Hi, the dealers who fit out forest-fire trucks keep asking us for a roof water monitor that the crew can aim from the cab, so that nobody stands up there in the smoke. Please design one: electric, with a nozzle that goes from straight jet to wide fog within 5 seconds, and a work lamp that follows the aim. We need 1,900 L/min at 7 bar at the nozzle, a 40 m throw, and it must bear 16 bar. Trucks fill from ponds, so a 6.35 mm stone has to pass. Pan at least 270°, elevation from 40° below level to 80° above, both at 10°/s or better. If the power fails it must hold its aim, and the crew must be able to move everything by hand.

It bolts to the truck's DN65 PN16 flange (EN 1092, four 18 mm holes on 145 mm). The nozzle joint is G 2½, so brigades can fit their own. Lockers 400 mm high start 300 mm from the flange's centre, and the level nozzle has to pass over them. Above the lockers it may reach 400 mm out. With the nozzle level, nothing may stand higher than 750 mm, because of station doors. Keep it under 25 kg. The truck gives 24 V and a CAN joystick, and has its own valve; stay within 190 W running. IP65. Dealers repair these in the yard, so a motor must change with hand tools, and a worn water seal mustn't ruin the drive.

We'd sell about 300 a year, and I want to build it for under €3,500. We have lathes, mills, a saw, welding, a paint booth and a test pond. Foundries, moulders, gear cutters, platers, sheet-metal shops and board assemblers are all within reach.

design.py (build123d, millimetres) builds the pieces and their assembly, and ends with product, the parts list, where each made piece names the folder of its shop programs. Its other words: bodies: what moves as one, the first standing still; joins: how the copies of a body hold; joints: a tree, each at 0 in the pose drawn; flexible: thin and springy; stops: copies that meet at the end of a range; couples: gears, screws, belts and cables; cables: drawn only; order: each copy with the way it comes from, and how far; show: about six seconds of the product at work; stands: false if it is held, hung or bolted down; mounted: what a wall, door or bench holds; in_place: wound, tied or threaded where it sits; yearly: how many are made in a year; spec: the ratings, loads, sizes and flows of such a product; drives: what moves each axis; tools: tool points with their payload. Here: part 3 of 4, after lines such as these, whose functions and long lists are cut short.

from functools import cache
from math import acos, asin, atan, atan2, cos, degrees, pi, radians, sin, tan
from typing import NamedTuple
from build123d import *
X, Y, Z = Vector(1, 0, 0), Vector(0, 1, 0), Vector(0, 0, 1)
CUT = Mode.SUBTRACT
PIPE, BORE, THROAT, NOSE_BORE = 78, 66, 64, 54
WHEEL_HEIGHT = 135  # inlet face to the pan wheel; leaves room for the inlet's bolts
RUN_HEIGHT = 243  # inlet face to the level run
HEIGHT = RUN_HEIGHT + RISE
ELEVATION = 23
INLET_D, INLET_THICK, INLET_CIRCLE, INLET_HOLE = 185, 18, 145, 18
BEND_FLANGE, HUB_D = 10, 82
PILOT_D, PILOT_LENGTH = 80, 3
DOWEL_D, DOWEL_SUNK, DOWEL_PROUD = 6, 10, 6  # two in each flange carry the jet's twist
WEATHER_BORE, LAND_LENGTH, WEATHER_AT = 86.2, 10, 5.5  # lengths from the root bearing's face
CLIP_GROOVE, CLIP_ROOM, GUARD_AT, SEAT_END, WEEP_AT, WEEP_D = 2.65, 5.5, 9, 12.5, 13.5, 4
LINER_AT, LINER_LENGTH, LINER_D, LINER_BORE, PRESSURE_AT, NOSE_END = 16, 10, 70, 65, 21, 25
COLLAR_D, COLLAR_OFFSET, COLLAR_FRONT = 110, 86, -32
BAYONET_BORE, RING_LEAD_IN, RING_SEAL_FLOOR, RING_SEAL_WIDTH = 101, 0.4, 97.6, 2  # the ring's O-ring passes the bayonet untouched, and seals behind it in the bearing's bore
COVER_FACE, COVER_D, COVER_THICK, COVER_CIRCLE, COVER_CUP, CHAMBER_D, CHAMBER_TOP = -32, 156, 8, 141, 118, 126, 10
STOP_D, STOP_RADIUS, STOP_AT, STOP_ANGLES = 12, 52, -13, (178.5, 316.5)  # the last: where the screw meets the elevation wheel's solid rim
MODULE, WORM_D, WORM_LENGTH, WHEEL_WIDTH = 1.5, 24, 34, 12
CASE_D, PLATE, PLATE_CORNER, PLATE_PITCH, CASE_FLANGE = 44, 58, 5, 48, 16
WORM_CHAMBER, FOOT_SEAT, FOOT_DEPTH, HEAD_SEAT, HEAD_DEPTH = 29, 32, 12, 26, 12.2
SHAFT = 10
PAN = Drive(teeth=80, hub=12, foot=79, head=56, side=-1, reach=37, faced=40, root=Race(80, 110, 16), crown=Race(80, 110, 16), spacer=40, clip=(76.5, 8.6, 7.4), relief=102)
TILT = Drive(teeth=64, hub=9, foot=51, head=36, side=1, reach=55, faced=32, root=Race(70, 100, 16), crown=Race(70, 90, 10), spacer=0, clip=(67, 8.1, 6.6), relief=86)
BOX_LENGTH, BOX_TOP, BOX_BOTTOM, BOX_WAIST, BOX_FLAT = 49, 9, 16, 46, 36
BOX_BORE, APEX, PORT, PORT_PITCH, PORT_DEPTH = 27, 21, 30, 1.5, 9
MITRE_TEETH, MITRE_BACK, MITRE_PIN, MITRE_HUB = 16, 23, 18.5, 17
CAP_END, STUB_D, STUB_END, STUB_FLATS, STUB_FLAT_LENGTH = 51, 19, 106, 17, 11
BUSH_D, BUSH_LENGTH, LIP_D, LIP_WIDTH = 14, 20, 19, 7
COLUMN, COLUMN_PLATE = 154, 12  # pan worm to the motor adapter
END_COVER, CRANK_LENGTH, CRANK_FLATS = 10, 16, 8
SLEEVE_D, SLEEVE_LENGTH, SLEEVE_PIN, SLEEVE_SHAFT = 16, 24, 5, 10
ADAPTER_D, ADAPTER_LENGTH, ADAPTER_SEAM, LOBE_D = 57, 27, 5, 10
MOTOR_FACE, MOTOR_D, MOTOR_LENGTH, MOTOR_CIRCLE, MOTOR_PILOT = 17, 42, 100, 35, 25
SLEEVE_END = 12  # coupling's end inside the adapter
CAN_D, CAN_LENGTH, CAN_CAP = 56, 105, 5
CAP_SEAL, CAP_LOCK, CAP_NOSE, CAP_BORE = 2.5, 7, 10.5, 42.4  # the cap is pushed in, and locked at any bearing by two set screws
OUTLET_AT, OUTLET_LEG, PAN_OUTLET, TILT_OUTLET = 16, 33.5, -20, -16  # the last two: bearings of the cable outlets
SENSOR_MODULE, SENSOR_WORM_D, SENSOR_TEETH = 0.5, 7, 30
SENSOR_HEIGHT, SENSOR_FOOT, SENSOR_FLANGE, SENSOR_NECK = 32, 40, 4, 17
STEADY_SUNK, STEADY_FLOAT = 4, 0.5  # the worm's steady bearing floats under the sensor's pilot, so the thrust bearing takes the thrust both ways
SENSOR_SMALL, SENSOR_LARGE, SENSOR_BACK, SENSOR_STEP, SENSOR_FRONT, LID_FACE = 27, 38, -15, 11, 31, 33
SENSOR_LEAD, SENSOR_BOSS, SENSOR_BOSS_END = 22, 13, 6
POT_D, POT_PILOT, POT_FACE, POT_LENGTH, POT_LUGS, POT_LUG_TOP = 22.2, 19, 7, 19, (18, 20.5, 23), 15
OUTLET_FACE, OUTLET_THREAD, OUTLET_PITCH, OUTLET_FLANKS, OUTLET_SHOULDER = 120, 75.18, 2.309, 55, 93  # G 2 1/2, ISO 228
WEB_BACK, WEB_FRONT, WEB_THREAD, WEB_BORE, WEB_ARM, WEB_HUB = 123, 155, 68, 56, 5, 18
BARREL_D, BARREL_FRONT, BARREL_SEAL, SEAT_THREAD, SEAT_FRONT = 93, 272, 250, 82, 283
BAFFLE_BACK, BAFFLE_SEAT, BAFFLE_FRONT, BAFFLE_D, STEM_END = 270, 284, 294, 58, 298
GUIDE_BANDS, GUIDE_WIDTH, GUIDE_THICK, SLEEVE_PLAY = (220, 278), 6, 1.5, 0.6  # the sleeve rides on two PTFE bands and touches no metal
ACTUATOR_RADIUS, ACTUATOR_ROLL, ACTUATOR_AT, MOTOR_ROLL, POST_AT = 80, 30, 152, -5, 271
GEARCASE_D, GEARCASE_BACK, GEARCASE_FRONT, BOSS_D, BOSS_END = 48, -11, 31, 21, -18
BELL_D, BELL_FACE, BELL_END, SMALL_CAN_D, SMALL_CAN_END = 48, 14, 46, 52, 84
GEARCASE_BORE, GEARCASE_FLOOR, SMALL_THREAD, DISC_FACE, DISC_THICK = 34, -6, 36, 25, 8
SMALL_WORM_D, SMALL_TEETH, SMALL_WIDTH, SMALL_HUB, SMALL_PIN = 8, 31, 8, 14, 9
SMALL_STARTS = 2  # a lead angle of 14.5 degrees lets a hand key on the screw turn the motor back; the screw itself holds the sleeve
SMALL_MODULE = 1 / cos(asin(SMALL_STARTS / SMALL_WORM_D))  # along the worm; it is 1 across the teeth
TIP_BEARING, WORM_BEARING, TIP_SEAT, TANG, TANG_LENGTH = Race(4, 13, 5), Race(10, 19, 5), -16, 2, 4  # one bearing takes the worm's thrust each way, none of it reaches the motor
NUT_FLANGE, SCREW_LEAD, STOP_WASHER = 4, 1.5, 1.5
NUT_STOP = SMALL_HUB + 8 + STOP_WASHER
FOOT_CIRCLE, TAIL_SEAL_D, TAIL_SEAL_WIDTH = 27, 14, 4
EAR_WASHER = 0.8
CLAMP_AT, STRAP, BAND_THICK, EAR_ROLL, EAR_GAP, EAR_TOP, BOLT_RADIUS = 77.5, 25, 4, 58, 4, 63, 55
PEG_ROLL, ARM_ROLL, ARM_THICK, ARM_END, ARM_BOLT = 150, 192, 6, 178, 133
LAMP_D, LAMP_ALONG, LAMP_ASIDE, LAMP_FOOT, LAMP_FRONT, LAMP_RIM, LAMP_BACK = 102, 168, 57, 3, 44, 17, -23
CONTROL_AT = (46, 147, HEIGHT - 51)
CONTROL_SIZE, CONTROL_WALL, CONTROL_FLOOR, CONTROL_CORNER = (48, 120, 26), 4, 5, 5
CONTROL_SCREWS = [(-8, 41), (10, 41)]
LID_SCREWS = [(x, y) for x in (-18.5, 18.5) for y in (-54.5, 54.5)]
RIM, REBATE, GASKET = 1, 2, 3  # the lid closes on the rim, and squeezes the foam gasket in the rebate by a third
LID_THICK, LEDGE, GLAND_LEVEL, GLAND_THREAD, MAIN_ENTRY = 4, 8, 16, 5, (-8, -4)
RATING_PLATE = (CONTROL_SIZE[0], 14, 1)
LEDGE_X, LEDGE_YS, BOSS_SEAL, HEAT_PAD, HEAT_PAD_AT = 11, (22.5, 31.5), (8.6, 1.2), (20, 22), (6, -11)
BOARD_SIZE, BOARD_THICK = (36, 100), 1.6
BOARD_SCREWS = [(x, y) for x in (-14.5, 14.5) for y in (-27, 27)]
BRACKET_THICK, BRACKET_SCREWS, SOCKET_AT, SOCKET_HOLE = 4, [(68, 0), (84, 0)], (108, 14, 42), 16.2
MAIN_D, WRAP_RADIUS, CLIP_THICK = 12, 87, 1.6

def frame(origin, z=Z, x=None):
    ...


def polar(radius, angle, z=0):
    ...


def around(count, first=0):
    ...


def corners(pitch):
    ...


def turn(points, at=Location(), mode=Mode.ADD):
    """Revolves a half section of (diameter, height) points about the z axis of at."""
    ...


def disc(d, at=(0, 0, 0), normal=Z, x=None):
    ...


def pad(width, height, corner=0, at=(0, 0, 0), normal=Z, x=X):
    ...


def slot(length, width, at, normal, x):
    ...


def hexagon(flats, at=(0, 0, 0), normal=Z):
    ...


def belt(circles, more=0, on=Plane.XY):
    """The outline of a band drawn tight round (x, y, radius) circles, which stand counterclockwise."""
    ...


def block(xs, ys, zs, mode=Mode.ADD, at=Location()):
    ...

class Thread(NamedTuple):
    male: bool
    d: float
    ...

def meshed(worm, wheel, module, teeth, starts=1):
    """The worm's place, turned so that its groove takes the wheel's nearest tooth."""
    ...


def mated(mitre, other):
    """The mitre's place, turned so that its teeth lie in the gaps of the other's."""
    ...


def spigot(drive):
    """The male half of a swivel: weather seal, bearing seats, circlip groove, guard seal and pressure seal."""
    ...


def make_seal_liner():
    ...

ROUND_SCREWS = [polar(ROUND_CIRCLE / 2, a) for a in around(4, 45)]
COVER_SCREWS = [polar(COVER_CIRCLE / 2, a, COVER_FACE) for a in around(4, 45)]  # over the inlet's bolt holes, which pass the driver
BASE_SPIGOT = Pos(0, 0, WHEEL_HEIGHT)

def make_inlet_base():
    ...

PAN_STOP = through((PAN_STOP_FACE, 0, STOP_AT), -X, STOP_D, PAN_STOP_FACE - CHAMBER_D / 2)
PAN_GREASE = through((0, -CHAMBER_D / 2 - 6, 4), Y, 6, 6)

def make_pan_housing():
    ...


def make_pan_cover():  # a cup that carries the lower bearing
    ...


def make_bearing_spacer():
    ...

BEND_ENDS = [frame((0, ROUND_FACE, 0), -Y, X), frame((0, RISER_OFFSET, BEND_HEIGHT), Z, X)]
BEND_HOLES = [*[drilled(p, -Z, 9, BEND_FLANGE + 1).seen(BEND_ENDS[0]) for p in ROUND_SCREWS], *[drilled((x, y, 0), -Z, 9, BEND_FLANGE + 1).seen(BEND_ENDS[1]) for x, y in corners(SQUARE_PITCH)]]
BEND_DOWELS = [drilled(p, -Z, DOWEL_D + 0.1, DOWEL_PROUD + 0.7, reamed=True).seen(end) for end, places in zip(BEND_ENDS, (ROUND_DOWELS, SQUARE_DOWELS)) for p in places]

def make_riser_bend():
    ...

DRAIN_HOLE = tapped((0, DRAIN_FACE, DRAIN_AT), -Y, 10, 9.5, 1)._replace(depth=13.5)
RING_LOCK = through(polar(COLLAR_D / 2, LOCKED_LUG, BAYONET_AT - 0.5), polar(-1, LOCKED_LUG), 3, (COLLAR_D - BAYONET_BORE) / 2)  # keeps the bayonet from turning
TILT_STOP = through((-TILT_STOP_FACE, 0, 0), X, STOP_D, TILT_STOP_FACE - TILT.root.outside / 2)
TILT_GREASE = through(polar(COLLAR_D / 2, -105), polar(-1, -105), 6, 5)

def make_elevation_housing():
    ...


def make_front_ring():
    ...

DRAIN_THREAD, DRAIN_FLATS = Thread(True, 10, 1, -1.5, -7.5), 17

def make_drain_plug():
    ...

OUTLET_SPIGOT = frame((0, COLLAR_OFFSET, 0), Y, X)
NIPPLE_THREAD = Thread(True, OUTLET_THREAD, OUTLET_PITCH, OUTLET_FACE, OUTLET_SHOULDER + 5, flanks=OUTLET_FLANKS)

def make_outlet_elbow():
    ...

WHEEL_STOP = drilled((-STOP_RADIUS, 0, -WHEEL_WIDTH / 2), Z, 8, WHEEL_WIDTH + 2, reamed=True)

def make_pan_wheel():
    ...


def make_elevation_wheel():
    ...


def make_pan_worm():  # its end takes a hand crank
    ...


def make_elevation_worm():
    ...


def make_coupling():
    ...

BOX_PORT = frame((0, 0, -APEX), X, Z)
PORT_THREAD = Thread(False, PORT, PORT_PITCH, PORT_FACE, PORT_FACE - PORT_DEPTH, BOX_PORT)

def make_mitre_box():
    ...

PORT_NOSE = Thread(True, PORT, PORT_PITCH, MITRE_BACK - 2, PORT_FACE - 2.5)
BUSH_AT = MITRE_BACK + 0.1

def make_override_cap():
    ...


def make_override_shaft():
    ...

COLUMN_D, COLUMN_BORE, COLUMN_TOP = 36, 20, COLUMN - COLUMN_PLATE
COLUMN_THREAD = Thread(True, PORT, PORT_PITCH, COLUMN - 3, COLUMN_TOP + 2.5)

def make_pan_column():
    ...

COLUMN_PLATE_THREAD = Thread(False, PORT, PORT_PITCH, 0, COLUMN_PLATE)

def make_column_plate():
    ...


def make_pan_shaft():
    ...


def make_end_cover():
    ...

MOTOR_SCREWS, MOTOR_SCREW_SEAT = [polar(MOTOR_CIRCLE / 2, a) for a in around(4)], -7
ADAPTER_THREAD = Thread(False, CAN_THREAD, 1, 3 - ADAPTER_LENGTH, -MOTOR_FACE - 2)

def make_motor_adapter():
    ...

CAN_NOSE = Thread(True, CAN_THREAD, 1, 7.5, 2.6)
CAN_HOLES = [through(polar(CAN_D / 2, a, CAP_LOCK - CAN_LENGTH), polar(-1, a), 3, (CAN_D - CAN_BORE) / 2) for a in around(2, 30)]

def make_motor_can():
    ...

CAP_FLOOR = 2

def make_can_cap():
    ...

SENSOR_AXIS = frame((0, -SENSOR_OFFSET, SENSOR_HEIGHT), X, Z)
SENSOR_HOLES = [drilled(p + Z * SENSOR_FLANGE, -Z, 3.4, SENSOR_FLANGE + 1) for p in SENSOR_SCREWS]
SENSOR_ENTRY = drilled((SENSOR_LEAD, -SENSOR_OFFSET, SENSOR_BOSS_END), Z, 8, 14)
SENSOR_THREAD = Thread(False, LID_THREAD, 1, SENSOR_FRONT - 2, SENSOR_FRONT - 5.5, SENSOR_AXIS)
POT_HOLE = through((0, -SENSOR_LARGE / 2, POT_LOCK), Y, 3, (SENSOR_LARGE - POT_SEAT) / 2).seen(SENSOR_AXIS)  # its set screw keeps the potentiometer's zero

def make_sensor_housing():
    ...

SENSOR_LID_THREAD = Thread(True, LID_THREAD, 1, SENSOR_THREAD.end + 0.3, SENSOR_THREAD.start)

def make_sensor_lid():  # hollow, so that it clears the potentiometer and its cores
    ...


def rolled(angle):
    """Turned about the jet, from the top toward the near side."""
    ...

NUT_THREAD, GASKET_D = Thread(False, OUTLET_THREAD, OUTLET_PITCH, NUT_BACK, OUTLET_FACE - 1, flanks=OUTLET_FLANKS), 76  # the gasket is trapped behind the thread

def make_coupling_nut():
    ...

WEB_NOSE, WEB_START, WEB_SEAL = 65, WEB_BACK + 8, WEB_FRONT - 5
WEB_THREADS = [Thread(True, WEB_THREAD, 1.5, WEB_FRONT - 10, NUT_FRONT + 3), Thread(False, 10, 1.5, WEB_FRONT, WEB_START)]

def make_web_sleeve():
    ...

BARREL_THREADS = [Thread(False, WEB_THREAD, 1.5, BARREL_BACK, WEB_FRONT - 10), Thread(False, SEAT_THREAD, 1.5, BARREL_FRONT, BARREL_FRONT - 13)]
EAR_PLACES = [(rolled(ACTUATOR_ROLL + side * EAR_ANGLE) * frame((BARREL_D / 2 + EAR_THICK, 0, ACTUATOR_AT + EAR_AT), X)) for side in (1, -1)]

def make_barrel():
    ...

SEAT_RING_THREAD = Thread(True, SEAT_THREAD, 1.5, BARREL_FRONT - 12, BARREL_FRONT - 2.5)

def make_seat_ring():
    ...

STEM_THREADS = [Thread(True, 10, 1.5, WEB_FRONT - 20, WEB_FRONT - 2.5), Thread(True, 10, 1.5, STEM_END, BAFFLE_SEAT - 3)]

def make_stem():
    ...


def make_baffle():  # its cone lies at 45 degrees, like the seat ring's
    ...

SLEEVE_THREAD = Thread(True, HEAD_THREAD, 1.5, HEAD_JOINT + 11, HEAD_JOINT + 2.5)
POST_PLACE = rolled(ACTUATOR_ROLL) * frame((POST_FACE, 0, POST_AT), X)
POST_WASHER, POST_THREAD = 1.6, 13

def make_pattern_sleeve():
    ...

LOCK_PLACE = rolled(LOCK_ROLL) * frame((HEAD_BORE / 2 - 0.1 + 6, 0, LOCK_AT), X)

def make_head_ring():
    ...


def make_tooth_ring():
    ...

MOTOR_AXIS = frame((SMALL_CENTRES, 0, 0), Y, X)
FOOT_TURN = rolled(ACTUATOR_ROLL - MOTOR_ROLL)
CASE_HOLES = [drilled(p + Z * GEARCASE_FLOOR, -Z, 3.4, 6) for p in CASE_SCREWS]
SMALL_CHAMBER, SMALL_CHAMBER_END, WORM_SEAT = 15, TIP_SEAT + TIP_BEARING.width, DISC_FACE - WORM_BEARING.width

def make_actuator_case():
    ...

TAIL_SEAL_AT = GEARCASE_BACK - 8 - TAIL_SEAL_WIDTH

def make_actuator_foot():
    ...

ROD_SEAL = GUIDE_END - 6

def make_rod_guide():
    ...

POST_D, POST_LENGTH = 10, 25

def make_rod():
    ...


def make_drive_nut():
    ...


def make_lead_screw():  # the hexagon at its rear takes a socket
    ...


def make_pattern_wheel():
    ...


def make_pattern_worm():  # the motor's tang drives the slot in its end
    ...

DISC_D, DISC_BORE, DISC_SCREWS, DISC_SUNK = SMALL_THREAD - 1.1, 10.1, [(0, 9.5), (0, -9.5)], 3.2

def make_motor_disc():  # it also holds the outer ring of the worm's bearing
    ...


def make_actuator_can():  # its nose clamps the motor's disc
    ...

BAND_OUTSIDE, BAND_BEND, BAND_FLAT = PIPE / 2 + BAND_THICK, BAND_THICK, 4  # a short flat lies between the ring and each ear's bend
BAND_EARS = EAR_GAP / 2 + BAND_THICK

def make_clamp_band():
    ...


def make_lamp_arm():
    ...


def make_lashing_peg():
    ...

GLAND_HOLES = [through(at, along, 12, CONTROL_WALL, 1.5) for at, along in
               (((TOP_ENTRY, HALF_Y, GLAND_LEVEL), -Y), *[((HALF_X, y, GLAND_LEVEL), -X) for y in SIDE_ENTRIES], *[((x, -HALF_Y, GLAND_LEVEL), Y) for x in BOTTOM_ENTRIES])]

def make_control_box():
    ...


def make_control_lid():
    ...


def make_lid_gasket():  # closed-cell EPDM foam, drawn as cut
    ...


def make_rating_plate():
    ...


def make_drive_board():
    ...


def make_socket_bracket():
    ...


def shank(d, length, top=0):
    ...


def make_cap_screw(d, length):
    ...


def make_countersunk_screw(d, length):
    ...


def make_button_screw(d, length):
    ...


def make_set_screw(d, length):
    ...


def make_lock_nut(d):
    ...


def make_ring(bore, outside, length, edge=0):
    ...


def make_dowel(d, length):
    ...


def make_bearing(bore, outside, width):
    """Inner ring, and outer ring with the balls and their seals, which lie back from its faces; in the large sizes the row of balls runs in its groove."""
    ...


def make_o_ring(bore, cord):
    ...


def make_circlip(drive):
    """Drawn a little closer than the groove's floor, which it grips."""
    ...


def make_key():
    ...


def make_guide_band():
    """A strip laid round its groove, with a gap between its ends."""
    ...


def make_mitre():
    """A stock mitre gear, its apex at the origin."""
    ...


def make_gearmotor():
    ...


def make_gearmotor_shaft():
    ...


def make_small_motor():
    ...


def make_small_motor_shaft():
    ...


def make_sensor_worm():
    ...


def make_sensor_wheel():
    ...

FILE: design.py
def make_potentiometer():
    back = POT_FACE + POT_LENGTH
    with BuildPart() as part:
        turn([(6.1, POT_FACE + 6), (6.1, POT_FACE - 2), (POT_PILOT, POT_FACE - 2, 0.3), (POT_PILOT, POT_FACE), (POT_D, POT_FACE), (POT_D, back, 0.5), (0, back), (0, POT_FACE + 6)])
        for z in POT_LUGS:
            block((POT_D / 2 - 1, POT_LUG_TOP), (-0.3, 0.3), (z - 0.8, z + 0.8))
    return part.part


def make_gland(d=12, across=15, length=GLAND_THREAD):
    """A cable gland on z = 0, its thread toward -z."""
    with BuildPart() as part:
        turn([(0, -length), (d, -length), (d, 0), (d, 6), (0, 6)])
        extrude(hexagon(across), 3.5)
        turn([(0, 5.5), (across + 1.7, 5.5), (across + 1.7, 1.83 * d, -d / 5), (0, 1.83 * d)])
        extrude(disc(d / 2 + 0.5), 30, both=True, mode=CUT)
    return part.part


def make_small_gland():
    with BuildPart() as part:
        turn([(6, -6), (8, -6), (8, 0), (12, 0), (12, 5), (10.5, 5), (9.5, 16), (6, 16)])
    return part.part


ELBOW_OUT, ELBOW_LEG = 0.65, 1.3  # of an angled gland, in thread diameters


def make_angled_gland(d):
    """Its thread toward -z, its leg toward -y."""
    out, leg = ELBOW_OUT * d, ELBOW_LEG * d
    with BuildPart() as part:
        turn([(0, -4), (d, -4), (d, 0), (d + 4, 0), (d + 4, 1.5), (0.9 * d, 1.5), (0.9 * d, out + 0.45 * d, -0.3 * d), (0, out + 0.45 * d)])
        turn([(0, 0), (0.85 * d, 0), (0.85 * d, 0.6 * d), (d, 0.6 * d), (d, leg, -0.15 * d), (0, leg)], frame((0, 0, out), -Y))
        extrude(disc(0.7 * d, (0, 0, -4)), 4 + out + 0.32 * d, mode=CUT)
        extrude(disc(0.6 * d, (0, 0, out), -Y), leg, mode=CUT)
    return part.part


OUTLET_DROP, OUTLET_ARM = 9, 7


def make_cable_outlet():
    """A rubber elbow that leads the motor's cable over the can's rim; its stud is pushed straight through the cap, and a barb holds it."""
    with BuildPart() as part:
        extrude(belt([(OUTLET_AT, 0, 6), (OUTLET_LEG, 0, 4.8)], 0, Plane.XY.offset(-CAN_CAP)), OUTLET_ARM, dir=-Z)
        fillet(part.faces().sort_by(Axis.Z)[0].edges(), 3)
        turn([(0, -CAN_CAP), (8.5, -CAN_CAP), (8.5, CAP_FLOOR), (10, CAP_FLOOR), (7.5, CAP_FLOOR + 2), (0, CAP_FLOOR + 2)], Pos(OUTLET_AT, 0, 0))
        turn([(0, -CAN_CAP), (9, -CAN_CAP), (8, OUTLET_DROP - CAN_CAP), (0, OUTLET_DROP - CAN_CAP)], Pos(OUTLET_LEG, 0, 0))
    return part.part


SOCKET_TAIL = -42


def make_socket():
    """The supply socket, its flange on the bracket and a saddle clamp for the cable at its back."""
    with BuildPart() as part:
        turn([(0, SOCKET_TAIL), (15, SOCKET_TAIL), (15, -34), (18, -20), (21, -20, 0.5), (21, 0), (16, 0), (16, 18, 0.8), (12.5, 18), (12.5, 8), (0, 8)])
        extrude(pad(26, 7, 2, (0, 0, SOCKET_TAIL)), 7)
        with BuildSketch(Plane.XY.offset(8)):
            with PolarLocations(4, 6):
                Circle(0.8)
        extrude(amount=7)
    return part.part


CLIP_REACH, CLIP_DROP = WRAP_RADIUS - COVER_CIRCLE / 2, MAIN_D / 2 + CLIP_THICK


def make_cable_clip():
    """A P-clip; its tab lies under a cover screw, its eye runs along y."""
    with BuildPart() as part:
        extrude(pad(CLIP_REACH + 8, 15, 0, (CLIP_REACH / 2 - 4, 0, 0)), -CLIP_THICK)
        extrude(disc(2 * CLIP_DROP - 0.2, (CLIP_REACH, 0, -CLIP_DROP), Y), 7.5, both=True)
        extrude(disc(MAIN_D - 0.2, (CLIP_REACH, 0, -CLIP_DROP), Y), 7.5, both=True, mode=CUT)
        extrude(disc(8.4), -CLIP_THICK, mode=CUT)
    return part.part


def make_heat_pad():
    """Leads the two large bridges' heat into the box's floor; the board squeezes it by 0.5."""
    with BuildPart() as part:
        extrude(pad(*HEAT_PAD), LEDGE - CONTROL_FLOOR + 0.5)
    return part.part


def make_socket_nut():
    with BuildPart() as part:
        extrude(hexagon(19, (0, 0, BRACKET_THICK)), 4)
        extrude(disc(16), 10, mode=CUT)
    return part.part


PLUG_WIDE, PLUG_THICK, PLUG_END = 15, 13, 34


def make_plug():
    with BuildPart() as part:
        extrude(pad(PLUG_THICK, PLUG_WIDE, 3), 8, both=True)
        block((-2.5, 2.5), (PLUG_WIDE / 2 - 1, PLUG_WIDE / 2 + 1.5), (-6, 4))  # latch
    return part.part


def make_boot():
    """The rubber back of either half of an in-line plug."""
    with BuildPart() as part:
        extrude(pad(PLUG_THICK - 1, PLUG_WIDE - 1, 3, (0, 0, 8)), 11)
        turn([(0, 19), (11.5, 19), (11.5, 22), (9, 24), (8.5, PLUG_END), (0, PLUG_END)])
    return part.part


def make_tie(circles, width=4.6, thick=1.2):
    with BuildPart() as part:
        extrude(belt(circles, thick), width / 2, both=True)
        x, y, r = circles[1]
        extrude(pad(4.5, 5.5, 1, Vector(x, y) * (1 + (r + 2.6) / Vector(x, y).length), Z, Vector(x, y)), width / 2 + 0.8, both=True)
        extrude(belt(circles), width, both=True, mode=CUT)
    return part.part


def make_grease_nipple():
    with BuildPart() as part:
        turn([(0, -4.5), (6, -4.5), (6, 0), (4, 0), (4, 5.5), (6.5, 7.5), (4, 10), (0, 10)])
        extrude(hexagon(7, (0, 0, 0.4)), 3)
        extrude(disc(6), 0.4)
    return part.part


def make_shoulder_screw():
    with BuildPart() as part:
        turn([*shank(8, POST_THREAD), (POST_D, 0), (POST_D, POST_LENGTH), (16, POST_LENGTH, 0.5), (16, POST_LENGTH + 7, -1.2), (0, POST_LENGTH + 7)])
        extrude(hexagon(5, (0, 0, POST_LENGTH + 7)), -4, mode=CUT)
    return part.part


def make_work_lamp():
    """A round LED lamp with its foot; x runs up the arm, y toward it."""
    foot, fins = LAMP_ASIDE - ARM_THICK / 2, LAMP_D / 2 - 5
    with BuildPart() as part:
        turn([(0, LAMP_BACK), (50, LAMP_BACK), (2 * fins, LAMP_BACK + 8, -5), (2 * fins, LAMP_RIM), (0, LAMP_RIM)])
        with BuildSketch(Plane.XY.offset(LAMP_BACK)):  # curved fins round four pockets
            for angle in around(4):
                with Locations(polar(fins + 1, angle)):
                    for radius in (31.5, 26.5, 21.5, 16.5):
                        Circle(radius)
                        Circle(radius - 3.2, mode=CUT)
                    Circle(11.5)
                    with Locations([polar(radius, angle + 180 + side * aside) for radius, aside in ((27.4, 18), (17.4, 38)) for side in (1, -1)]):  # bosses on the fins
                        Circle(2.2, mode=CUT)
        extrude(amount=LAMP_RIM - LAMP_BACK - 4, mode=CUT)
        extrude(pad(15, 15, 2, (0, 0, LAMP_BACK)).rotate(Axis.Z, 45), 8, mode=CUT)
        turn([(0, LAMP_RIM), (LAMP_D - 3, LAMP_RIM, -1.5), (LAMP_D - 1, LAMP_RIM + 6), (LAMP_D - 2.5, LAMP_RIM + 6), (LAMP_D - 2.5, LAMP_RIM + 6.6), (LAMP_D, LAMP_RIM + 6.6),
              (LAMP_D, LAMP_FRONT, -3), (LAMP_D - 15, LAMP_FRONT), (LAMP_D - 15, LAMP_FRONT - 2), (LAMP_D - 12, LAMP_FRONT - 2), (LAMP_D - 12, LAMP_FRONT - 6), (0, LAMP_FRONT - 6)])
        block((-9, 9), (fins - 16, foot), (-8, LAMP_RIM))
        extrude(slot(LAMP_ALONG - ARM_BOLT + 20, 20, ((LAMP_ALONG - ARM_BOLT) / 2, foot, 0), -Y, X), LAMP_FOOT)
        extrude(disc(8.4, (LAMP_ALONG - ARM_BOLT, foot, 0), -Y), LAMP_FOOT, mode=CUT)
    return part.part


def make_lamp_lens():
    with BuildPart() as part:
        turn([(0, LAMP_FRONT - 6), (LAMP_D - 12, LAMP_FRONT - 6), (LAMP_D - 12, LAMP_FRONT - 2), (LAMP_D - 15, LAMP_FRONT - 2), (0, LAMP_FRONT - 1)])
    return part.part


# Where everything stands


def near(x, y, over):
    """A point by its height over the elevation axis."""
    return Vector(x, y, HEIGHT + over)


def point(place, x=0, y=0, z=0):
    return (place * Pos(x, y, z)).position


def heading(place, way=Z):
    return point(place, *way) - place.position


def on(hole, place=Location(), proud=0):
    """The place of a screw or pin in a hole."""
    return place * frame(hole.at - hole.along * proud, -hole.along)


def lift(z):
    return Pos(0, 0, z)


FLIP = Rot(180, 0, 0)
TURRET = lift(WHEEL_HEIGHT)
RISER = lift(RUN_HEIGHT)
COLLAR = frame(near(0, COLLAR_OFFSET, 0), Y, X)
JET = frame(near(0, 0, 0), X.rotate(Axis.Y, ELEVATION - 180), Z.rotate(Axis.Y, ELEVATION))
TRUNNION = JET * OUTLET_SPIGOT


class Train:
    """The places of one drive, from its wheel back to its motor."""

    def __init__(self, drive, housing, spigot):
        self.drive, self.spigot, self.case = drive, spigot, housing * drive.worm
        self.worm = meshed(self.case, spigot, MODULE, drive.teeth)
        self.mitre = self.worm * lift(-drive.foot - APEX)
        self.box = self.case * lift(-drive.foot) * Rot(0, 0, -90 if drive is PAN else 0)
        self.port = self.box * BOX_PORT
        self.shaft = mated(self.port, self.mitre)
        self.sensor = self.case * lift(drive.head)
        self.pot = self.sensor * SENSOR_AXIS
        self.sensor_worm = meshed(self.sensor * lift(SENSOR_HEIGHT), self.pot, SENSOR_MODULE, SENSOR_TEETH)
        self.bearings = self.case * lift(2 - drive.foot), self.sensor * lift(-STEADY_SUNK - 8)
        if drive is PAN:
            self.adapter, driven, outlet = frame(point(self.port, z=COLUMN), -Z, X), self.shaft * lift(COLUMN) * FLIP, -PAN_OUTLET
        else:
            self.adapter, driven, outlet = self.box * lift(-BOX_LENGTH), self.worm * lift(-drive.foot - BOX_LENGTH), TILT_OUTLET
        self.coupling = driven * Rot(0, 0, 90) * lift(-SLEEVE_END)
        self.motor, self.rotor = self.adapter * lift(-MOTOR_FACE), self.coupling * lift(SLEEVE_END - MOTOR_FACE)
        self.can = self.adapter * lift(-ADAPTER_LENGTH)
        self.cap = self.can * lift(-CAN_LENGTH) * Rot(0, 0, outlet)


TRAINS = PANNING, TILTING = Train(PAN, TURRET, BASE_SPIGOT), Train(TILT, COLLAR, TRUNNION)

ACTUATOR = JET * rolled(ACTUATOR_ROLL) * Pos(ACTUATOR_RADIUS, 0, ACTUATOR_AT)
GEARCASE = ACTUATOR * FOOT_TURN.inverse()
SMALL_MOTOR = GEARCASE * MOTOR_AXIS
SMALL_WORM = meshed(SMALL_MOTOR, ACTUATOR, SMALL_MODULE, SMALL_TEETH, SMALL_STARTS)

BAND, ARM, PEG = [JET * lift(CLAMP_AT) * rolled(angle) for angle in (EAR_ROLL, ARM_ROLL, PEG_ROLL)]
LAMP = ARM * Pos(LAMP_ALONG, LAMP_ASIDE, 0) * Rot(0, 0, 180)
CONTROL = frame(CONTROL_AT, X, Y)
BOARD = CONTROL * lift(LEDGE)
LID = CONTROL * lift(CONTROL_SIZE[2])
MAIN_GLAND = LID * Pos(*MAIN_ENTRY, LID_THICK)
TOP_GLAND = CONTROL * frame(GLAND_HOLES[0].at, Y, Vector(1, 0, 1))
GLANDS = LAMP_GLAND, TILT_SENSOR_GLAND, TILT_MOTOR_GLAND, PAN_MOTOR_GLAND, PAN_SENSOR_GLAND = [on(hole, CONTROL) for hole in GLAND_HOLES[1:]]
SOCKET = frame(SOCKET_AT, Y, X)
COVER_SEATS = [TURRET * Pos(p - Z * COVER_THICK) for p in COVER_SCREWS]
CABLE_CLIP = COVER_SEATS[0] * Rot(0, 0, 45)

# In-line plugs and cable ties
PLUG_RADIUS, PAN_PLUG_BEARING, TILT_PLUG_BEARING, PLUG_LEAN = CAN_D / 2 + PLUG_THICK / 2 + 0.1, 40, 14, 25
MOTOR_LEAD_D, SIGNAL_D, MAIN_BEARING = 5, 4, -31
PAN_TIE, TILT_TIE = [Pos(near(*tuple(train.can.position)[:2], over)) for train, over in zip(TRAINS, (-157, -173))]
PAN_PLUG = PAN_TIE * Rot(0, 0, PAN_PLUG_BEARING) * Pos(PLUG_RADIUS, 0, 0)
TILT_PLUG = TILT_TIE * Rot(0, 0, TILT_PLUG_BEARING) * Pos(PLUG_RADIUS, 0, -3) * Rot(-PLUG_LEAN, 0, 0)
SENSOR_PLUG = frame(near(108, 119, -52), (-0.52, -0.2, 0.83), (0, 0.83, 0.2))
ACTUATOR_PLUG = frame(near(-70, 108, 99), (-0.66, 0, 0.75), Y)
PLUGS = [PAN_PLUG, TILT_PLUG, SENSOR_PLUG, ACTUATOR_PLUG]
ARM_TIES = [ARM * frame((radius, 0, 0), X, Y) for radius in (68, 96)]
ARM_LEAD = (ARM_THICK / 2 + SIGNAL_D / 2 + 0.1, -5)


def tie_round_can(bearing, d, plug, wide):
    """The circles that a tie goes round: the can, a cable and the outer corners of a plug."""
    edges = [Vector(PLUG_RADIUS + PLUG_THICK / 2 - 3, y).rotate(Axis.Z, plug) for y in (-wide, wide)]
    return [(0, 0, CAN_D / 2), (*tuple(polar(OUTLET_LEG + 1, bearing))[:2], d / 2 + 1), *[(p.X, p.Y, 3) for p in edges]]


TIE_PATHS = [tie_round_can(PAN_OUTLET, MOTOR_LEAD_D, PAN_PLUG_BEARING, 4.5), tie_round_can(MAIN_BEARING, MAIN_D + 2, TILT_PLUG_BEARING, 8.5),
             [*[(x * (ARM_THICK / 2 - 0.2), y * (STRAP / 2 - 0.2), 0.3) for x, y in corners(2)], (*ARM_LEAD, SIGNAL_D / 2 + 0.1)]]


def cable(d, *stations):
    """Stations are (body, point) or (body, point, heading); a missing heading follows from the neighbours."""
    points = [Vector(s[1]) for s in stations]
    ways = [Vector(s[2]) if len(s) > 2 else (points[k + 1] - points[k]).normalized() + (points[k] - points[k - 1]).normalized() for k, s in enumerate(stations)]
    return {"d": d, "finish": "black rubber", "through": [[s[0], listed(p), listed(w.normalized())] for s, p, w in zip(stations, points, ways)]}


def listed(vector):
    return [round(c, 3) for c in vector]


def via(body, *points):
    return [(body, p) for p in points]


def along(body, place, start, end):
    """Straight along the z axis of place."""
    return [(body, point(place, z=z), heading(place) * (end - start)) for z in (start, end)]


def coiled(bodies, spine, radius, turns):
    """A coiled cord round a curve; its first half moves with the first body."""
    curve, steps = Edge.make_spline(spine), 4 * turns

    def at(k):
        t = min(max(k / steps, 0), 1)
        side = (curve % t).cross(Z).normalized()
        return curve @ t + side.rotate(Axis((0, 0, 0), curve % t), 90 * k) * radius

    return [(bodies[2 * k > steps], at(k), at(k + 0.1) - at(k - 0.1)) for k in range(steps + 1)]


def screws(threads):
    return [{"male": t.male, "d": t.d, "pitch": t.pitch, "from": listed(point(t.axis, z=t.start)), "to": listed(point(t.axis, z=t.end))} for t in threads]


def nuts(holes, wall=None):
    return screws([Thread(False, h.d, h.pitch, 0, -(wall or h.thread), on(h)) for h in holes])


def put(copies, way=Z, travel=30, **more):
    return {"put": copies.split(", ") if isinstance(copies, str) else copies, "from": listed(way), "travel": travel, **more}


def group(name, first, *steps):
    return {"group": name, "steps": [{"put": first.split(", ")}, *steps]}


def copies(name, *numbers):
    return [f"{name}-{k}" for k in numbers]


def rings(name, k):
    return [f"{name} inner ring-{k}", f"{name} outer ring-{k}"]


def swivel_steps(k, root, wheel_name, crown, clip, guard):
    """What goes onto a spigot, from its root to its nose."""
    train = TRAINS[k - 1]
    out, travel = heading(train.spigot), train.drive.top + NOSE_END - train.drive.low + 2
    spacer = [put("Bearing spacer-1", out, travel)] if train.drive.spacer else []
    return [put(root, out, travel), *spacer, put(f"Wheel key-{k}", heading(train.spigot, X), 10), put(wheel_name, out, 70), put(crown, out, 45), put(clip, out, 30), put(guard, out, 20), put(f"Pressure seal-{k}", out, 15)]


def worm_steps(k, name):
    """Builds a worm with its bearing and mitre gear, winds it into its wheel, and closes its case with the mitre box."""
    train = TRAINS[k - 1]
    up, across = heading(train.case), heading(train.worm, X)
    coupling = [put("Coupling-2", -up, 15), put("Cross pin-6", across, 20)] if train is TILTING else []
    steps = [group(name, f"{name.capitalize()}-1", put(rings("Thrust bearing", k), -up, 90), put(f"Mitre gear-{k}", -up, 80), put(f"Cross pin-{k}", across, 20), put(f"Sensor spindle-{k}", up, 20), *coupling),
             put(f"@{name}", -up, 190, lead=round(pi * MODULE, 4), at=listed(train.case.position)), put(rings("Steady bearing", k), up, 60), put(f"Mitre box-{k}", -up, 90)]
    for j, (x, y) in enumerate(corners(PLATE_PITCH)):
        steps.append({"put": [f"Box screw-{4 * k - 3 + j}"], "path": [listed(up * -16.5), listed(heading(train.box, Vector(0, y).normalized()) * 20)]})
    return steps


def flange_steps(k):
    """The screws come in from the side, then along their holes."""
    return [{"put": [f"Flange screw-{4 * k + j + 1}"], "path": [listed(heading(BEND_ENDS[k]) * -26), listed(heading(BEND_ENDS[k], p.normalized()) * 40)]} for j, p in enumerate(ROUND_SCREWS)]


def motor_steps(k):
    train = TRAINS[k - 1]
    up, four = heading(train.adapter), range(4 * k - 3, 4 * k + 1)
    return [group(f"motor {k}", f"Gearmotor-{k}, Gearmotor shaft-{k}", put(f"Motor adapter-{k}", up), put(copies("Motor screw", *four), up)), put(f"@motor {k}", -up), put(copies("Adapter screw", *four), -up, 40),
            group(f"can {k}", f"Motor can-{k}", put(f"Can seal-{k}", up, 12)), put(f"@can {k}", -up, 105),
            group(f"cap {k}", f"Can cap-{k}", put(f"Cap seal-{k}", up, 12), put(f"Cable outlet-{k}", -up, 15)), put(f"@cap {k}", -up, 20),
            *[put(f"Cap screw-{2 * k - 1 + j}", heading(on(hole, train.can)), 8) for j, hole in enumerate(CAN_HOLES)]]

def sensor_steps(k):
    train = TRAINS[k - 1]
    up, out = heading(train.sensor), heading(train.pot)
    lead = round(pi * SENSOR_TEETH * SENSOR_WORM_D, 1)
    return [put(f"Sensor worm-{k}", up, 15), group(f"sensor {k}", f"Sensor housing-{k}", put(f"Sensor grommet-{k}", -up, 15)), put(f"@sensor {k}", up, 50), put(copies("Sensor screw", 2 * k - 1, 2 * k), up, 15),
            group(f"pot {k}", f"Potentiometer-{k}, Potentiometer shaft-{k}", put(f"Sensor wheel-{k}", -out, 15)), put(f"@pot {k}", out, 40, lead=lead, at=listed(train.pot.position)),
            put(f"Zero screw-{k}", heading(on(POT_HOLE, train.sensor)), 10), group(f"lid {k}", f"Sensor lid-{k}", put(f"Sensor seal-{k}", -out, 8)), put(f"@lid {k}", out, 12)]


if __name__ == "__main__":
    swivel_inner, swivel_outer = make_bearing(*PAN.root)
    collar_inner, collar_outer = make_bearing(*TILT.root)
    neck_inner, neck_outer = make_bearing(*TILT.crown)
    thrust_inner, thrust_outer = make_bearing(12, FOOT_SEAT, 10)
    steady_inner, steady_outer = make_bearing(SHAFT, HEAD_SEAT, 8)
    tail_inner, tail_outer = make_bearing(8, 22, 7)
    tip_inner, tip_outer = make_bearing(*TIP_BEARING)
    worm_inner, worm_outer = make_bearing(*WORM_BEARING)
    liner, key, weather_seal, pressure_seal, guide_band = make_seal_liner(), make_key(), make_o_ring(82, 2.5), make_o_ring(61, 2.5), make_guide_band()
    flange_seal, can_seal, cap_seal, lid_seal, boss_seal = [make_o_ring(*size) for size in ((70, 2.5), (47.5, 1.5), (46, 1.5), (31, 1.5), (5.5, 1.5))]
    flange_dowel = make_dowel(DOWEL_D, DOWEL_SUNK + DOWEL_PROUD)
    mitre_box, mitre, cross_pin, coupling = make_mitre_box(), make_mitre(), make_dowel(3, 16), make_coupling()
    bush, lip_seal = make_ring(SHAFT, BUSH_D + 0.05, BUSH_LENGTH, 0.3), make_ring(SHAFT - 0.6, LIP_D + 0.2, LIP_WIDTH, 0.3)
    adapter, gearmotor, gearmotor_shaft, can, cap, outlet = make_motor_adapter(), make_gearmotor(), make_gearmotor_shaft(), make_motor_can(), make_can_cap(), make_cable_outlet()
    sensor_housing, sensor_lid, sensor_worm, sensor_wheel = make_sensor_housing(), make_sensor_lid(), make_sensor_worm(), make_sensor_wheel()
    pot, pot_shaft, spindle, grommet = make_potentiometer(), make_dowel(6, POT_FACE + 13.9), make_dowel(4, 40), make_ring(SIGNAL_D, 8.8, 8, 0.4)
    m3x6, m3x8, m3x10, m3x12, m4x12, m4x16 = [make_cap_screw(d, length) for d, length in ((3, 6), (3, 8), (3, 10), (3, 12), (4, 12), (4, 16))]
    m5x12, m5x20, m6x20, m8x20, m8x25 = [make_cap_screw(d, length) for d, length in ((5, 12), (5, 20), (6, 20), (8, 20), (8, 25))]
    case_screw, adapter_screw, cover_screw, box_screw = make_button_screw(3, 10), make_button_screw(5, 35), make_button_screw(8, 20), make_countersunk_screw(4, 12)
    cap_screw, zero_screw, ear_washer = make_set_screw(3, 5), make_set_screw(3, 8), make_ring(4.3, 9, EAR_WASHER)
    nipple, gland, plug, plug_boot = make_grease_nipple(), make_gland(), make_plug(), make_boot()
    pan_tie, tilt_tie, arm_tie = [make_tie(path) for path in TIE_PATHS]
    swivel_bearings = [BASE_SPIGOT * lift(z) for z in (PAN.low, PAN.hub)]
    steady_bearings = [*[t.bearings[1] for t in TRAINS], ACTUATOR * lift(SMALL_HUB)]
    mitres = [*[t.mitre for t in TRAINS], *[t.shaft for t in TRAINS]]
    pins = [*[place * frame((-8, 0, MITRE_PIN), X) for place in mitres], *[t.coupling * frame((0, -8, SLEEVE_LENGTH - SLEEVE_PIN), Y) for t in TRAINS], ACTUATOR * frame((-8, 0, SMALL_PIN), X)]
    end_cover = PANNING.box * lift(-BOX_LENGTH)

    assembly = Compound(children=[
        Location() * make_inlet_base(),  # Inlet base-1
        TURRET * make_pan_housing(),  # Pan housing-1
        TURRET * make_pan_cover(),  # Pan cover-1
        *[place * FLIP * cover_screw for place in (CABLE_CLIP * lift(-CLIP_THICK), *COVER_SEATS[1:])],  # Cover screw
        CABLE_CLIP * make_cable_clip(),  # Cable clip-1
        *[place * lift(drive.top + LINER_AT) * liner for place, drive in ((TURRET, PAN), (COLLAR, TILT))],  # Seal liner
        RISER * make_riser_bend(),  # Riser bend-1
        *[RISER * end * lift(PILOT_LENGTH - 1.05) * flange_seal for end in BEND_ENDS],  # Flange seal
        *[RISER * frame(hole.at + hole.along * BEND_FLANGE, hole.along) * m8x25 for hole in BEND_HOLES],  # Flange screw
        *[on(hole, RISER, -DOWEL_PROUD) * flange_dowel for hole in BEND_DOWELS],  # Flange dowel
        COLLAR * make_elevation_housing(),  # Elevation housing-1
        COLLAR * make_front_ring(),  # Front ring-1
        COLLAR * lift(TILT.low - RING_SEAL_WIDTH / 2) * make_o_ring(97, 1.5),  # Ring seal-1
        on(RING_LOCK, COLLAR) * make_set_screw(3, 5),  # Ring screw-1
        on(DRAIN_HOLE, COLLAR) * make_drain_plug(),  # Drain plug-1
        *[on(hole, place) * nipple for hole, place in ((PAN_GREASE, TURRET), (TILT_GREASE, COLLAR))],  # Grease nipple
        JET * make_outlet_elbow(),  # Outlet elbow-1
        *[place * swivel_inner for place in swivel_bearings],  # Swivel bearing inner ring
        *[place * swivel_outer for place in swivel_bearings],  # Swivel bearing outer ring
        BASE_SPIGOT * lift(-PAN.hub - PAN.spacer) * make_bearing_spacer(),  # Bearing spacer-1
        TRUNNION * lift(TILT.low) * collar_inner,  # Collar bearing inner ring-1
        TRUNNION * lift(TILT.low) * collar_outer,  # Collar bearing outer ring-1
        TRUNNION * lift(TILT.hub) * neck_inner,  # Neck bearing inner ring-1
        TRUNNION * lift(TILT.hub) * neck_outer,  # Neck bearing outer ring-1
        *[t.spigot * Pos(t.drive.seat / 2, 0, 0) * key for t in TRAINS],  # Wheel key
        BASE_SPIGOT * lift(PAN.top) * make_circlip(PAN),  # Circlip-1
        TRUNNION * lift(TILT.top) * make_circlip(TILT),  # Collar circlip-1
        *[t.spigot * lift(t.drive.low - WEATHER_AT) * weather_seal for t in TRAINS],  # Weather seal
        BASE_SPIGOT * lift(PAN.top + GUARD_AT) * make_o_ring(76, 2),  # Pan guard seal-1
        TRUNNION * lift(TILT.top + GUARD_AT) * make_o_ring(66, 2),  # Elevation guard seal-1
        *[t.spigot * lift(t.drive.top + PRESSURE_AT) * pressure_seal for t in TRAINS],  # Pressure seal
        BASE_SPIGOT * make_pan_wheel(),  # Pan wheel-1
        BASE_SPIGOT * Pos(WHEEL_STOP.at - Z * WHEEL_WIDTH) * make_dowel(8, 2 * WHEEL_WIDTH),  # Stop pin-1
        on(PAN_STOP, TURRET) * make_cap_screw(STOP_D, 30),  # Pan stop screw-1
        TRUNNION * make_elevation_wheel(),  # Elevation wheel-1
        on(TILT_STOP, COLLAR) * make_cap_screw(STOP_D, 20),  # Elevation stop screw-1
        PANNING.worm * make_pan_worm(),  # Pan worm-1
        TILTING.worm * make_elevation_worm(),  # Elevation worm-1
        *[t.bearings[0] * thrust_inner for t in TRAINS],  # Thrust bearing inner ring
        *[t.bearings[0] * thrust_outer for t in TRAINS],  # Thrust bearing outer ring
        *[place * steady_inner for place in steady_bearings],  # Steady bearing inner ring
        *[place * steady_outer for place in steady_bearings],  # Steady bearing outer ring
        *[t.box * mitre_box for t in TRAINS],  # Mitre box
        *[t.box * Pos(x, y, -BOX_TOP) * FLIP * m4x16 for t in TRAINS for x, y in corners(PLATE_PITCH)],  # Box screw
        *[place * mitre for place in mitres],  # Mitre gear
        *[place * cross_pin for place in pins],  # Cross pin
        *[t.port * lift(BUSH_AT) * bush for t in TRAINS],  # Shaft bush
        *[place * lip_seal for place in (end_cover * lift(-END_COVER), TILTING.port * lift(CAP_END - LIP_WIDTH))],  # Lip seal
        end_cover * make_end_cover(),  # End cover-1
        *[end_cover * Pos(x, y, -END_COVER) * FLIP * m5x20 for x, y in corners(PLATE_PITCH)],  # End cover screw
        PANNING.port * make_pan_column(),  # Pan column-1
        PANNING.port * lift(COLUMN_TOP) * make_column_plate(),  # Column plate-1
        PANNING.shaft * make_pan_shaft(),  # Pan shaft-1
        TILTING.port * make_override_cap(),  # Override cap-1
        TILTING.shaft * make_override_shaft(),  # Override shaft-1
        *[t.coupling * coupling for t in TRAINS],  # Coupling
        *[t.adapter * adapter for t in TRAINS],  # Motor adapter
        *[t.can * Pos(x, y, 0) * FLIP * adapter_screw for t in TRAINS for x, y in corners(PLATE_PITCH)],  # Adapter screw
        *[t.motor * gearmotor for t in TRAINS],  # Gearmotor
        *[t.rotor * gearmotor_shaft for t in TRAINS],  # Gearmotor shaft
        *[t.adapter * Pos(p + Z * MOTOR_SCREW_SEAT) * m4x16 for t in TRAINS for p in MOTOR_SCREWS],  # Motor screw
        *[t.can * can for t in TRAINS],  # Motor can
        *[t.cap * cap for t in TRAINS],  # Can cap
        *[t.can * lift(1.5) * can_seal for t in TRAINS],  # Can seal
        *[t.cap * lift(CAP_SEAL) * cap_seal for t in TRAINS],  # Cap seal
        *[on(hole, t.can) * cap_screw for t in TRAINS for hole in CAN_HOLES],  # Cap screw
        *[t.cap * outlet for t in TRAINS],  # Cable outlet
        *[t.sensor * sensor_housing for t in TRAINS],  # Sensor housing
        *[on(hole, t.sensor) * m3x10 for t in TRAINS for hole in SENSOR_HOLES],  # Sensor screw
        *[t.sensor * spindle for t in TRAINS],  # Sensor spindle
        *[t.sensor_worm * sensor_worm for t in TRAINS],  # Sensor worm
        *[t.pot * sensor_wheel for t in TRAINS],  # Sensor wheel
        *[t.pot * pot for t in TRAINS],  # Potentiometer
        *[t.pot * lift(-8) * pot_shaft for t in TRAINS],  # Potentiometer shaft
        *[on(POT_HOLE, t.sensor, 8 - (SENSOR_LARGE - POT_D) / 2) * zero_screw for t in TRAINS],  # Zero screw
        *[t.pot * lift(SENSOR_FRONT - 1) * lid_seal for t in TRAINS],  # Sensor seal
        *[t.pot * sensor_lid for t in TRAINS],  # Sensor lid
        *[t.sensor * Pos(SENSOR_ENTRY.at - Z) * grommet for t in TRAINS],  # Sensor grommet
        JET * make_coupling_nut(),  # Coupling nut-1
        JET * lift(OUTLET_FACE - 0.25) * make_ring(THROAT, GASKET_D, WEB_BACK - OUTLET_FACE + 0.5),  # Outlet gasket-1
        JET * make_web_sleeve(),  # Web sleeve-1
        JET * lift(WEB_SEAL) * make_o_ring(61, 2),  # Web seal-1
        JET * make_barrel(),  # Barrel-1
        JET * lift(BARREL_SEAL) * make_o_ring(88.5, 3),  # Sleeve seal-1
        JET * make_seat_ring(),  # Seat ring-1
        *[JET * lift(z) * guide_band for z in GUIDE_BANDS],  # Guide band
        JET * make_stem(),  # Stem-1
        JET * make_baffle(),  # Baffle-1
        JET * lift(BAFFLE_SEAT) * make_lock_nut(10),  # Baffle nut-1
        JET * make_pattern_sleeve(),  # Pattern sleeve-1
        JET * make_tooth_ring(),  # Tooth ring-1
        JET * make_head_ring(),  # Head ring-1
        JET * LOCK_PLACE * make_set_screw(6, 6),  # Lock screw-1
        JET * POST_PLACE * make_ring(8.4, 16, POST_WASHER),  # Post washer-1
        JET * POST_PLACE * lift(POST_WASHER) * make_shoulder_screw(),  # Post-1
        ACTUATOR * make_actuator_foot(),  # Actuator foot-1
        *[JET * place * ear_washer for place in EAR_PLACES],  # Ear washer
        *[JET * place * lift(EAR_WASHER) * m4x12 for place in EAR_PLACES],  # Ear screw
        ACTUATOR * lift(TAIL_SEAL_AT) * make_ring(7.5, TAIL_SEAL_D + 0.2, TAIL_SEAL_WIDTH, 0.3),  # Tail seal-1
        GEARCASE * make_actuator_case(),  # Actuator case-1
        *[on(hole, GEARCASE) * case_screw for hole in CASE_HOLES],  # Case screw
        ACTUATOR * lift(GEARCASE_BACK - 7) * tail_inner,  # Tail bearing inner ring-1
        ACTUATOR * lift(GEARCASE_BACK - 7) * tail_outer,  # Tail bearing outer ring-1
        ACTUATOR * make_lead_screw(),  # Lead screw-1
        ACTUATOR * make_pattern_wheel(),  # Pattern wheel-1
        ACTUATOR * lift(NUT_STOP - STOP_WASHER) * make_ring(19, 25.9, STOP_WASHER),  # Stop washer-1
        ACTUATOR * make_drive_nut(),  # Drive nut-1
        ACTUATOR * make_rod(),  # Rod-1
        ACTUATOR * make_rod_guide(),  # Rod guide-1
        ACTUATOR * lift(ROD_SEAL) * make_o_ring(17.6, 2),  # Rod seal-1
        SMALL_WORM * make_pattern_worm(),  # Pattern worm-1
        SMALL_MOTOR * lift(TIP_SEAT) * tip_inner,  # Tip bearing inner ring-1
        SMALL_MOTOR * lift(TIP_SEAT) * tip_outer,  # Tip bearing outer ring-1
        SMALL_MOTOR * lift(WORM_SEAT) * worm_inner,  # Worm bearing inner ring-1
        SMALL_MOTOR * lift(WORM_SEAT) * worm_outer,  # Worm bearing outer ring-1
        SMALL_MOTOR * lift(DISC_FACE) * make_motor_disc(),  # Motor disc-1
        *[SMALL_MOTOR * Pos(x, y, DISC_FACE + DISC_SUNK) * FLIP * m3x8 for x, y in DISC_SCREWS],  # Disc screw
        SMALL_MOTOR * lift(DISC_FACE + DISC_THICK) * make_small_motor(),  # Pattern motor-1
        SMALL_WORM * make_small_motor_shaft(),  # Pattern motor shaft-1
        SMALL_MOTOR * lift(BELL_END - 1) * make_o_ring(34, 1.5),  # Actuator seal-1
        SMALL_MOTOR * make_actuator_can(),  # Actuator can-1
        SMALL_MOTOR * lift(SMALL_CAN_END) * make_small_gland(),  # Actuator gland-1
        BAND * make_clamp_band(),  # Clamp band-1
        BAND * frame((BOLT_RADIUS, BAND_EARS, 0), Y) * m6x20,  # Clamp screw-1
        BAND * frame((BOLT_RADIUS, -BAND_EARS, 0), -Y, Z) * make_lock_nut(6),  # Clamp nut-1
        PEG * frame((BAND_OUTSIDE, 0, 0), X) * make_lashing_peg(),  # Lashing peg-1
        ARM * make_lamp_arm(),  # Lamp arm-1
        LAMP * make_work_lamp(),  # Work lamp-1
        LAMP * make_lamp_lens(),  # Lamp lens-1
        ARM * frame((ARM_BOLT, -ARM_THICK / 2, 0), -Y) * m8x20,  # Lamp screw-1
        ARM * frame((ARM_BOLT, ARM_THICK / 2 + LAMP_FOOT, 0), Y, X) * make_lock_nut(8),  # Lamp nut-1
        CONTROL * make_control_box(),  # Control box-1
        *[CONTROL * Pos(x, y, CONTROL_FLOOR) * box_screw for x, y in CONTROL_SCREWS],  # Control screw
        *[CONTROL * Pos(x, y, BOSS_SEAL[1] / 2) * boss_seal for x, y in CONTROL_SCREWS],  # Boss seal
        CONTROL * Pos(*HEAT_PAD_AT, CONTROL_FLOOR) * make_heat_pad(),  # Heat pad-1
        BOARD * make_drive_board(),  # Drive board-1
        *[BOARD * Pos(x, y, BOARD_THICK) * m3x6 for x, y in BOARD_SCREWS],  # Board screw
        LID * lift(-(REBATE + GASKET) / 2) * make_lid_gasket(),  # Lid gasket-1
        LID * make_control_lid(),  # Control lid-1
        LID * lift(LID_THICK) * make_rating_plate(),  # Rating plate-1
        *[LID * Pos(x, y, LID_THICK + RATING_PLATE[2] * (y > 0)) * m3x12 for x, y in LID_SCREWS],  # Lid screw
        MAIN_GLAND * make_angled_gland(20),  # Main gland-1
        TOP_GLAND * make_angled_gland(12),  # Top gland-1
        *[place * gland for place in GLANDS],  # Gland
        Location() * make_socket_bracket(),  # Socket bracket-1
        *[Pos(x, y, INLET_THICK + BRACKET_THICK) * m5x12 for x, y in BRACKET_SCREWS],  # Bracket screw
        SOCKET * make_socket(),  # Supply socket-1
        SOCKET * make_socket_nut(),  # Socket nut-1
        *[place * plug for place in PLUGS],  # Plug
        *[place * end * plug_boot for place in PLUGS for end in (Location(), FLIP)],  # Plug boot
        PAN_TIE * pan_tie,  # Pan tie-1
        TILT_TIE * tilt_tie,  # Elevation tie-1
        *[place * arm_tie for place in ARM_TIES],  # Arm tie
    ])


def made(folder, material, finish, *threads):
    return {"folder": folder, "material": material, "finish": finish} | ({"threads": screws(threads)} if threads else {})


def bought(name, material, finish, grams, threads=None):
    return {"bought": name, "material": material, "finish": finish, "grams": grams} | ({"threads": threads} if threads else {})


def standard(name, finish="stainless steel"):
    return {"bought": name, "finish": finish}


def hinge(name, carrier, place, **more):
    return {"name": name, "type": "hinge", "on": carrier, "moves": name, "at": listed(place.position), "axis": listed(heading(place))} | more


def sensor_lead(train):
    return along("turret", train.sensor * Pos(SENSOR_ENTRY.at), 8, -2)


def leg(train):
    return "turret", point(train.cap, OUTLET_LEG, 0, OUTLET_DROP - CAN_CAP), heading(train.cap)


def boot(body, place, end, way):
    return body, point(place, z=end * PLUG_END), heading(place) * way


def entry(place):
    return along("turret", place, 23, -GLAND_THREAD - 1)


def elbow_mouth(place, d, way):
    return "turret", point(place, 0, -ELBOW_LEG * d, ELBOW_OUT * d), heading(place, Y) * way


def inner(d, *stations, place=CONTROL):
    """A core inside a case, by its points and headings there."""
    return cable(d, *[("turret", point(place, *at), heading(place, way)) for at, way in stations])


def circling(radius, bearings, z, way=1):
    return [(polar(radius, a, z), polar(way, a + 90)) for a in bearings]


def motor_cores(train):
    """They lie in a loop under the cap, so that it can be drawn off while they are soldered."""
    back = CAN_LENGTH + ADAPTER_LENGTH - MOTOR_FACE - MOTOR_LENGTH
    return [inner(CORE_D, (polar(r, 40, back), -Z), *circling(r, (65, 150, 240, 335), back - 5.5), ((r / 2 + 9.3, 0, CAP_FLOOR + 2), -Z), place=train.cap) for r in (12, 14.8)]


def sensor_cores(train):
    """They run half round the potentiometer, so that it can be drawn out while they are soldered."""
    return [inner(1, ((-18, 0, SENSOR_LEAD + 1.1 * (k - 1)), X), *circling(13.5, (155, 90, 2), z, -1), place=train.pot) for k, z in enumerate(POT_LUGS)]


def jack_cores(hole, jack, poles, series):
    """From a gland straight into the plug in the socket that faces it."""
    d, pitch, mouth, level = series
    across, start = hole.along.cross(Z), hole.at + hole.along * (GLAND_THREAD + 1)
    return [inner(d, (start + across * d * k, hole.along), *[(Vector(*jack, BOARD_LEVEL + level) - hole.along * back + across * pitch * k, hole.along) for back in (mouth, 0)]) for k in [j - (poles - 1) / 2 for j in range(poles)]]


def main_cores(jack, poles, series, level, ahead):
    """From the lid to a plug, in a loop that lets the lid be laid aside."""
    (x, y), (d, pitch, mouth, low), middle = MAIN_ENTRY, series, Vector(2.5, -16)
    return [inner(d, ((x + (d + 0.1) * k, y + ahead, LID_LEVEL + 3), -Z), *[(middle + p, way) for p, way in circling(middle.X - x - (d + 0.1) * k, (180, 270, 360), level)],
                  ((2 * middle.X - x - (d + 0.1) * k, -5, level), Y), ((jack[0] - pitch * k, jack[1] - mouth, BOARD_LEVEL + low), Y)) for k in [j - (poles - 1) / 2 for j in range(poles)]]


def wrap():
    """The main cable's two loose turns; over the pan's range they lie at a radius of 70 to 115 mm, clear of the cover's cup."""
    top = point(CABLE_CLIP, z=-CLIP_DROP).Z
    return [("turret" if k < 4 else "base", polar(WRAP_RADIUS, 45 + 90 * k, top - 4.8 * k), polar(1, 135 + 90 * k)) for k in range(7)]


CORE_D, POWER_CORE_D, LID_LEVEL, BOARD_LEVEL = 1.4, 2.2, CONTROL_SIZE[2], LEDGE + BOARD_THICK
VH, XH, PH = (POWER_CORE_D, 3.96, 9, 4.5), (CORE_D, 2.5, 6.5, 3), (1, 2, 5, 2.5)  # JST side-entry plugs: core, pitch, back of the plug from the socket's middle, height
# The castings are A356 aged to T6
CAST, BAR, STEEL, SHEET, BRONZE = "aluminium A356", "aluminium 6061-T6", "stainless steel 303", "stainless steel 304", "phosphor bronze"
WORM_STEEL = "stainless steel 420"  # the thread is hardened by induction
RED_PAINT, HARD_COAT, CASE_GREY, BRIGHT, BLACK = "#b5121b paint", "#55575e anodised aluminium", "#6c7080 anodised aluminium", "stainless steel", "black plastic"
AHEAD, ON_TOP, MOTOR_WAY = heading(JET), heading(ACTUATOR, X), heading(SMALL_MOTOR)
GEARMOTOR = "DC gear motor 24 V 50 W, 42 mm, 160 rpm, 2.2 N m"
PATTERN_MOTOR = "DC motor 24 V 20 W with Hall sensor, 28 mm, 4500 rpm, 0.04 N m in short runs"
POT = "3-turn potentiometer 5 k, 22 mm, servo mount, knurled 6 mm shaft"
WORK_LAMP, IN_LINE = "LED work lamp 24 V 27 W", "sealed in-line connector 13 A"
BIG_BEARINGS = (("Swivel", "6916-2RS, 80 x 110 x 16", 140, 250), ("Collar", "6914-2RS, 70 x 100 x 16", 125, 215), ("Neck", "6814-2RS, 70 x 90 x 10", 50, 85))

product = {
    "name": "Remote-controlled fire water monitor",
    "yearly": 300,
    "pieces": {
        "Inlet base": made("inlet_base", CAST, RED_PAINT),
        "Pan housing": made("pan_housing", CAST, RED_PAINT),
        "Pan cover": made("pan_cover", BAR, RED_PAINT),
        "Bearing spacer": made("bearing_spacer", BAR, "aluminium"),
        "Seal liner": made("seal_liner", "stainless steel 316", BRIGHT),
        "Riser bend": made("riser_bend", CAST, RED_PAINT),
        "Elevation housing": made("elevation_housing", CAST, RED_PAINT) | {"threads": nuts([DRAIN_HOLE])},
        "Front ring": made("front_ring", BAR, RED_PAINT),
        "Drain plug": made("drain_plug", STEEL, RED_PAINT, DRAIN_THREAD),
        "Outlet elbow": made("outlet_elbow", CAST, RED_PAINT, NIPPLE_THREAD),
        "Pan wheel": made("pan_wheel", BRONZE, "bronze"),
        "Elevation wheel": made("elevation_wheel", BRONZE, "bronze"),
        "Pan worm": made("pan_worm", WORM_STEEL, BRIGHT),
        "Elevation worm": made("elevation_worm", WORM_STEEL, BRIGHT),
        "Mitre box": made("mitre_box", BAR, RED_PAINT, PORT_THREAD),
        "End cover": made("end_cover", BAR, RED_PAINT),
        "Pan column": made("pan_column", BAR, RED_PAINT, PORT_NOSE, COLUMN_THREAD),
        "Column plate": made("column_plate", BAR, RED_PAINT, COLUMN_PLATE_THREAD),
        "Pan shaft": made("pan_shaft", STEEL, BRIGHT),
        "Override cap": made("override_cap", BAR, RED_PAINT, PORT_NOSE),
        "Override shaft": made("override_shaft", STEEL, RED_PAINT),
        "Coupling": made("coupling", STEEL, BRIGHT),
        "Motor adapter": made("motor_adapter", BAR, RED_PAINT, ADAPTER_THREAD),
        "Motor can": made("motor_can", BAR, RED_PAINT, CAN_NOSE),
        "Can cap": made("can_cap", BAR, RED_PAINT),
        "Sensor housing": made("sensor_housing", CAST, RED_PAINT, SENSOR_THREAD),
        "Sensor lid": made("sensor_lid", BAR, RED_PAINT, SENSOR_LID_THREAD),
        "Coupling nut": made("coupling_nut", BAR, "#9a9ca6 aluminium", NUT_THREAD),
        "Web sleeve": made("web_sleeve", BAR, HARD_COAT, *WEB_THREADS),
        "Barrel": made("barrel", BAR, "#8d8a88 aluminium", *BARREL_THREADS),
        "Seat ring": made("seat_ring", BAR, HARD_COAT, SEAT_RING_THREAD),
        "Stem": made("stem", STEEL, BRIGHT, *STEM_THREADS),
        "Baffle": made("baffle", BAR, HARD_COAT),
        "Pattern sleeve": made("pattern_sleeve", BAR, HARD_COAT, SLEEVE_THREAD),
        "Tooth ring": made("tooth_ring", "acetal (POM)", BLACK),  # the black, weatherproof grade
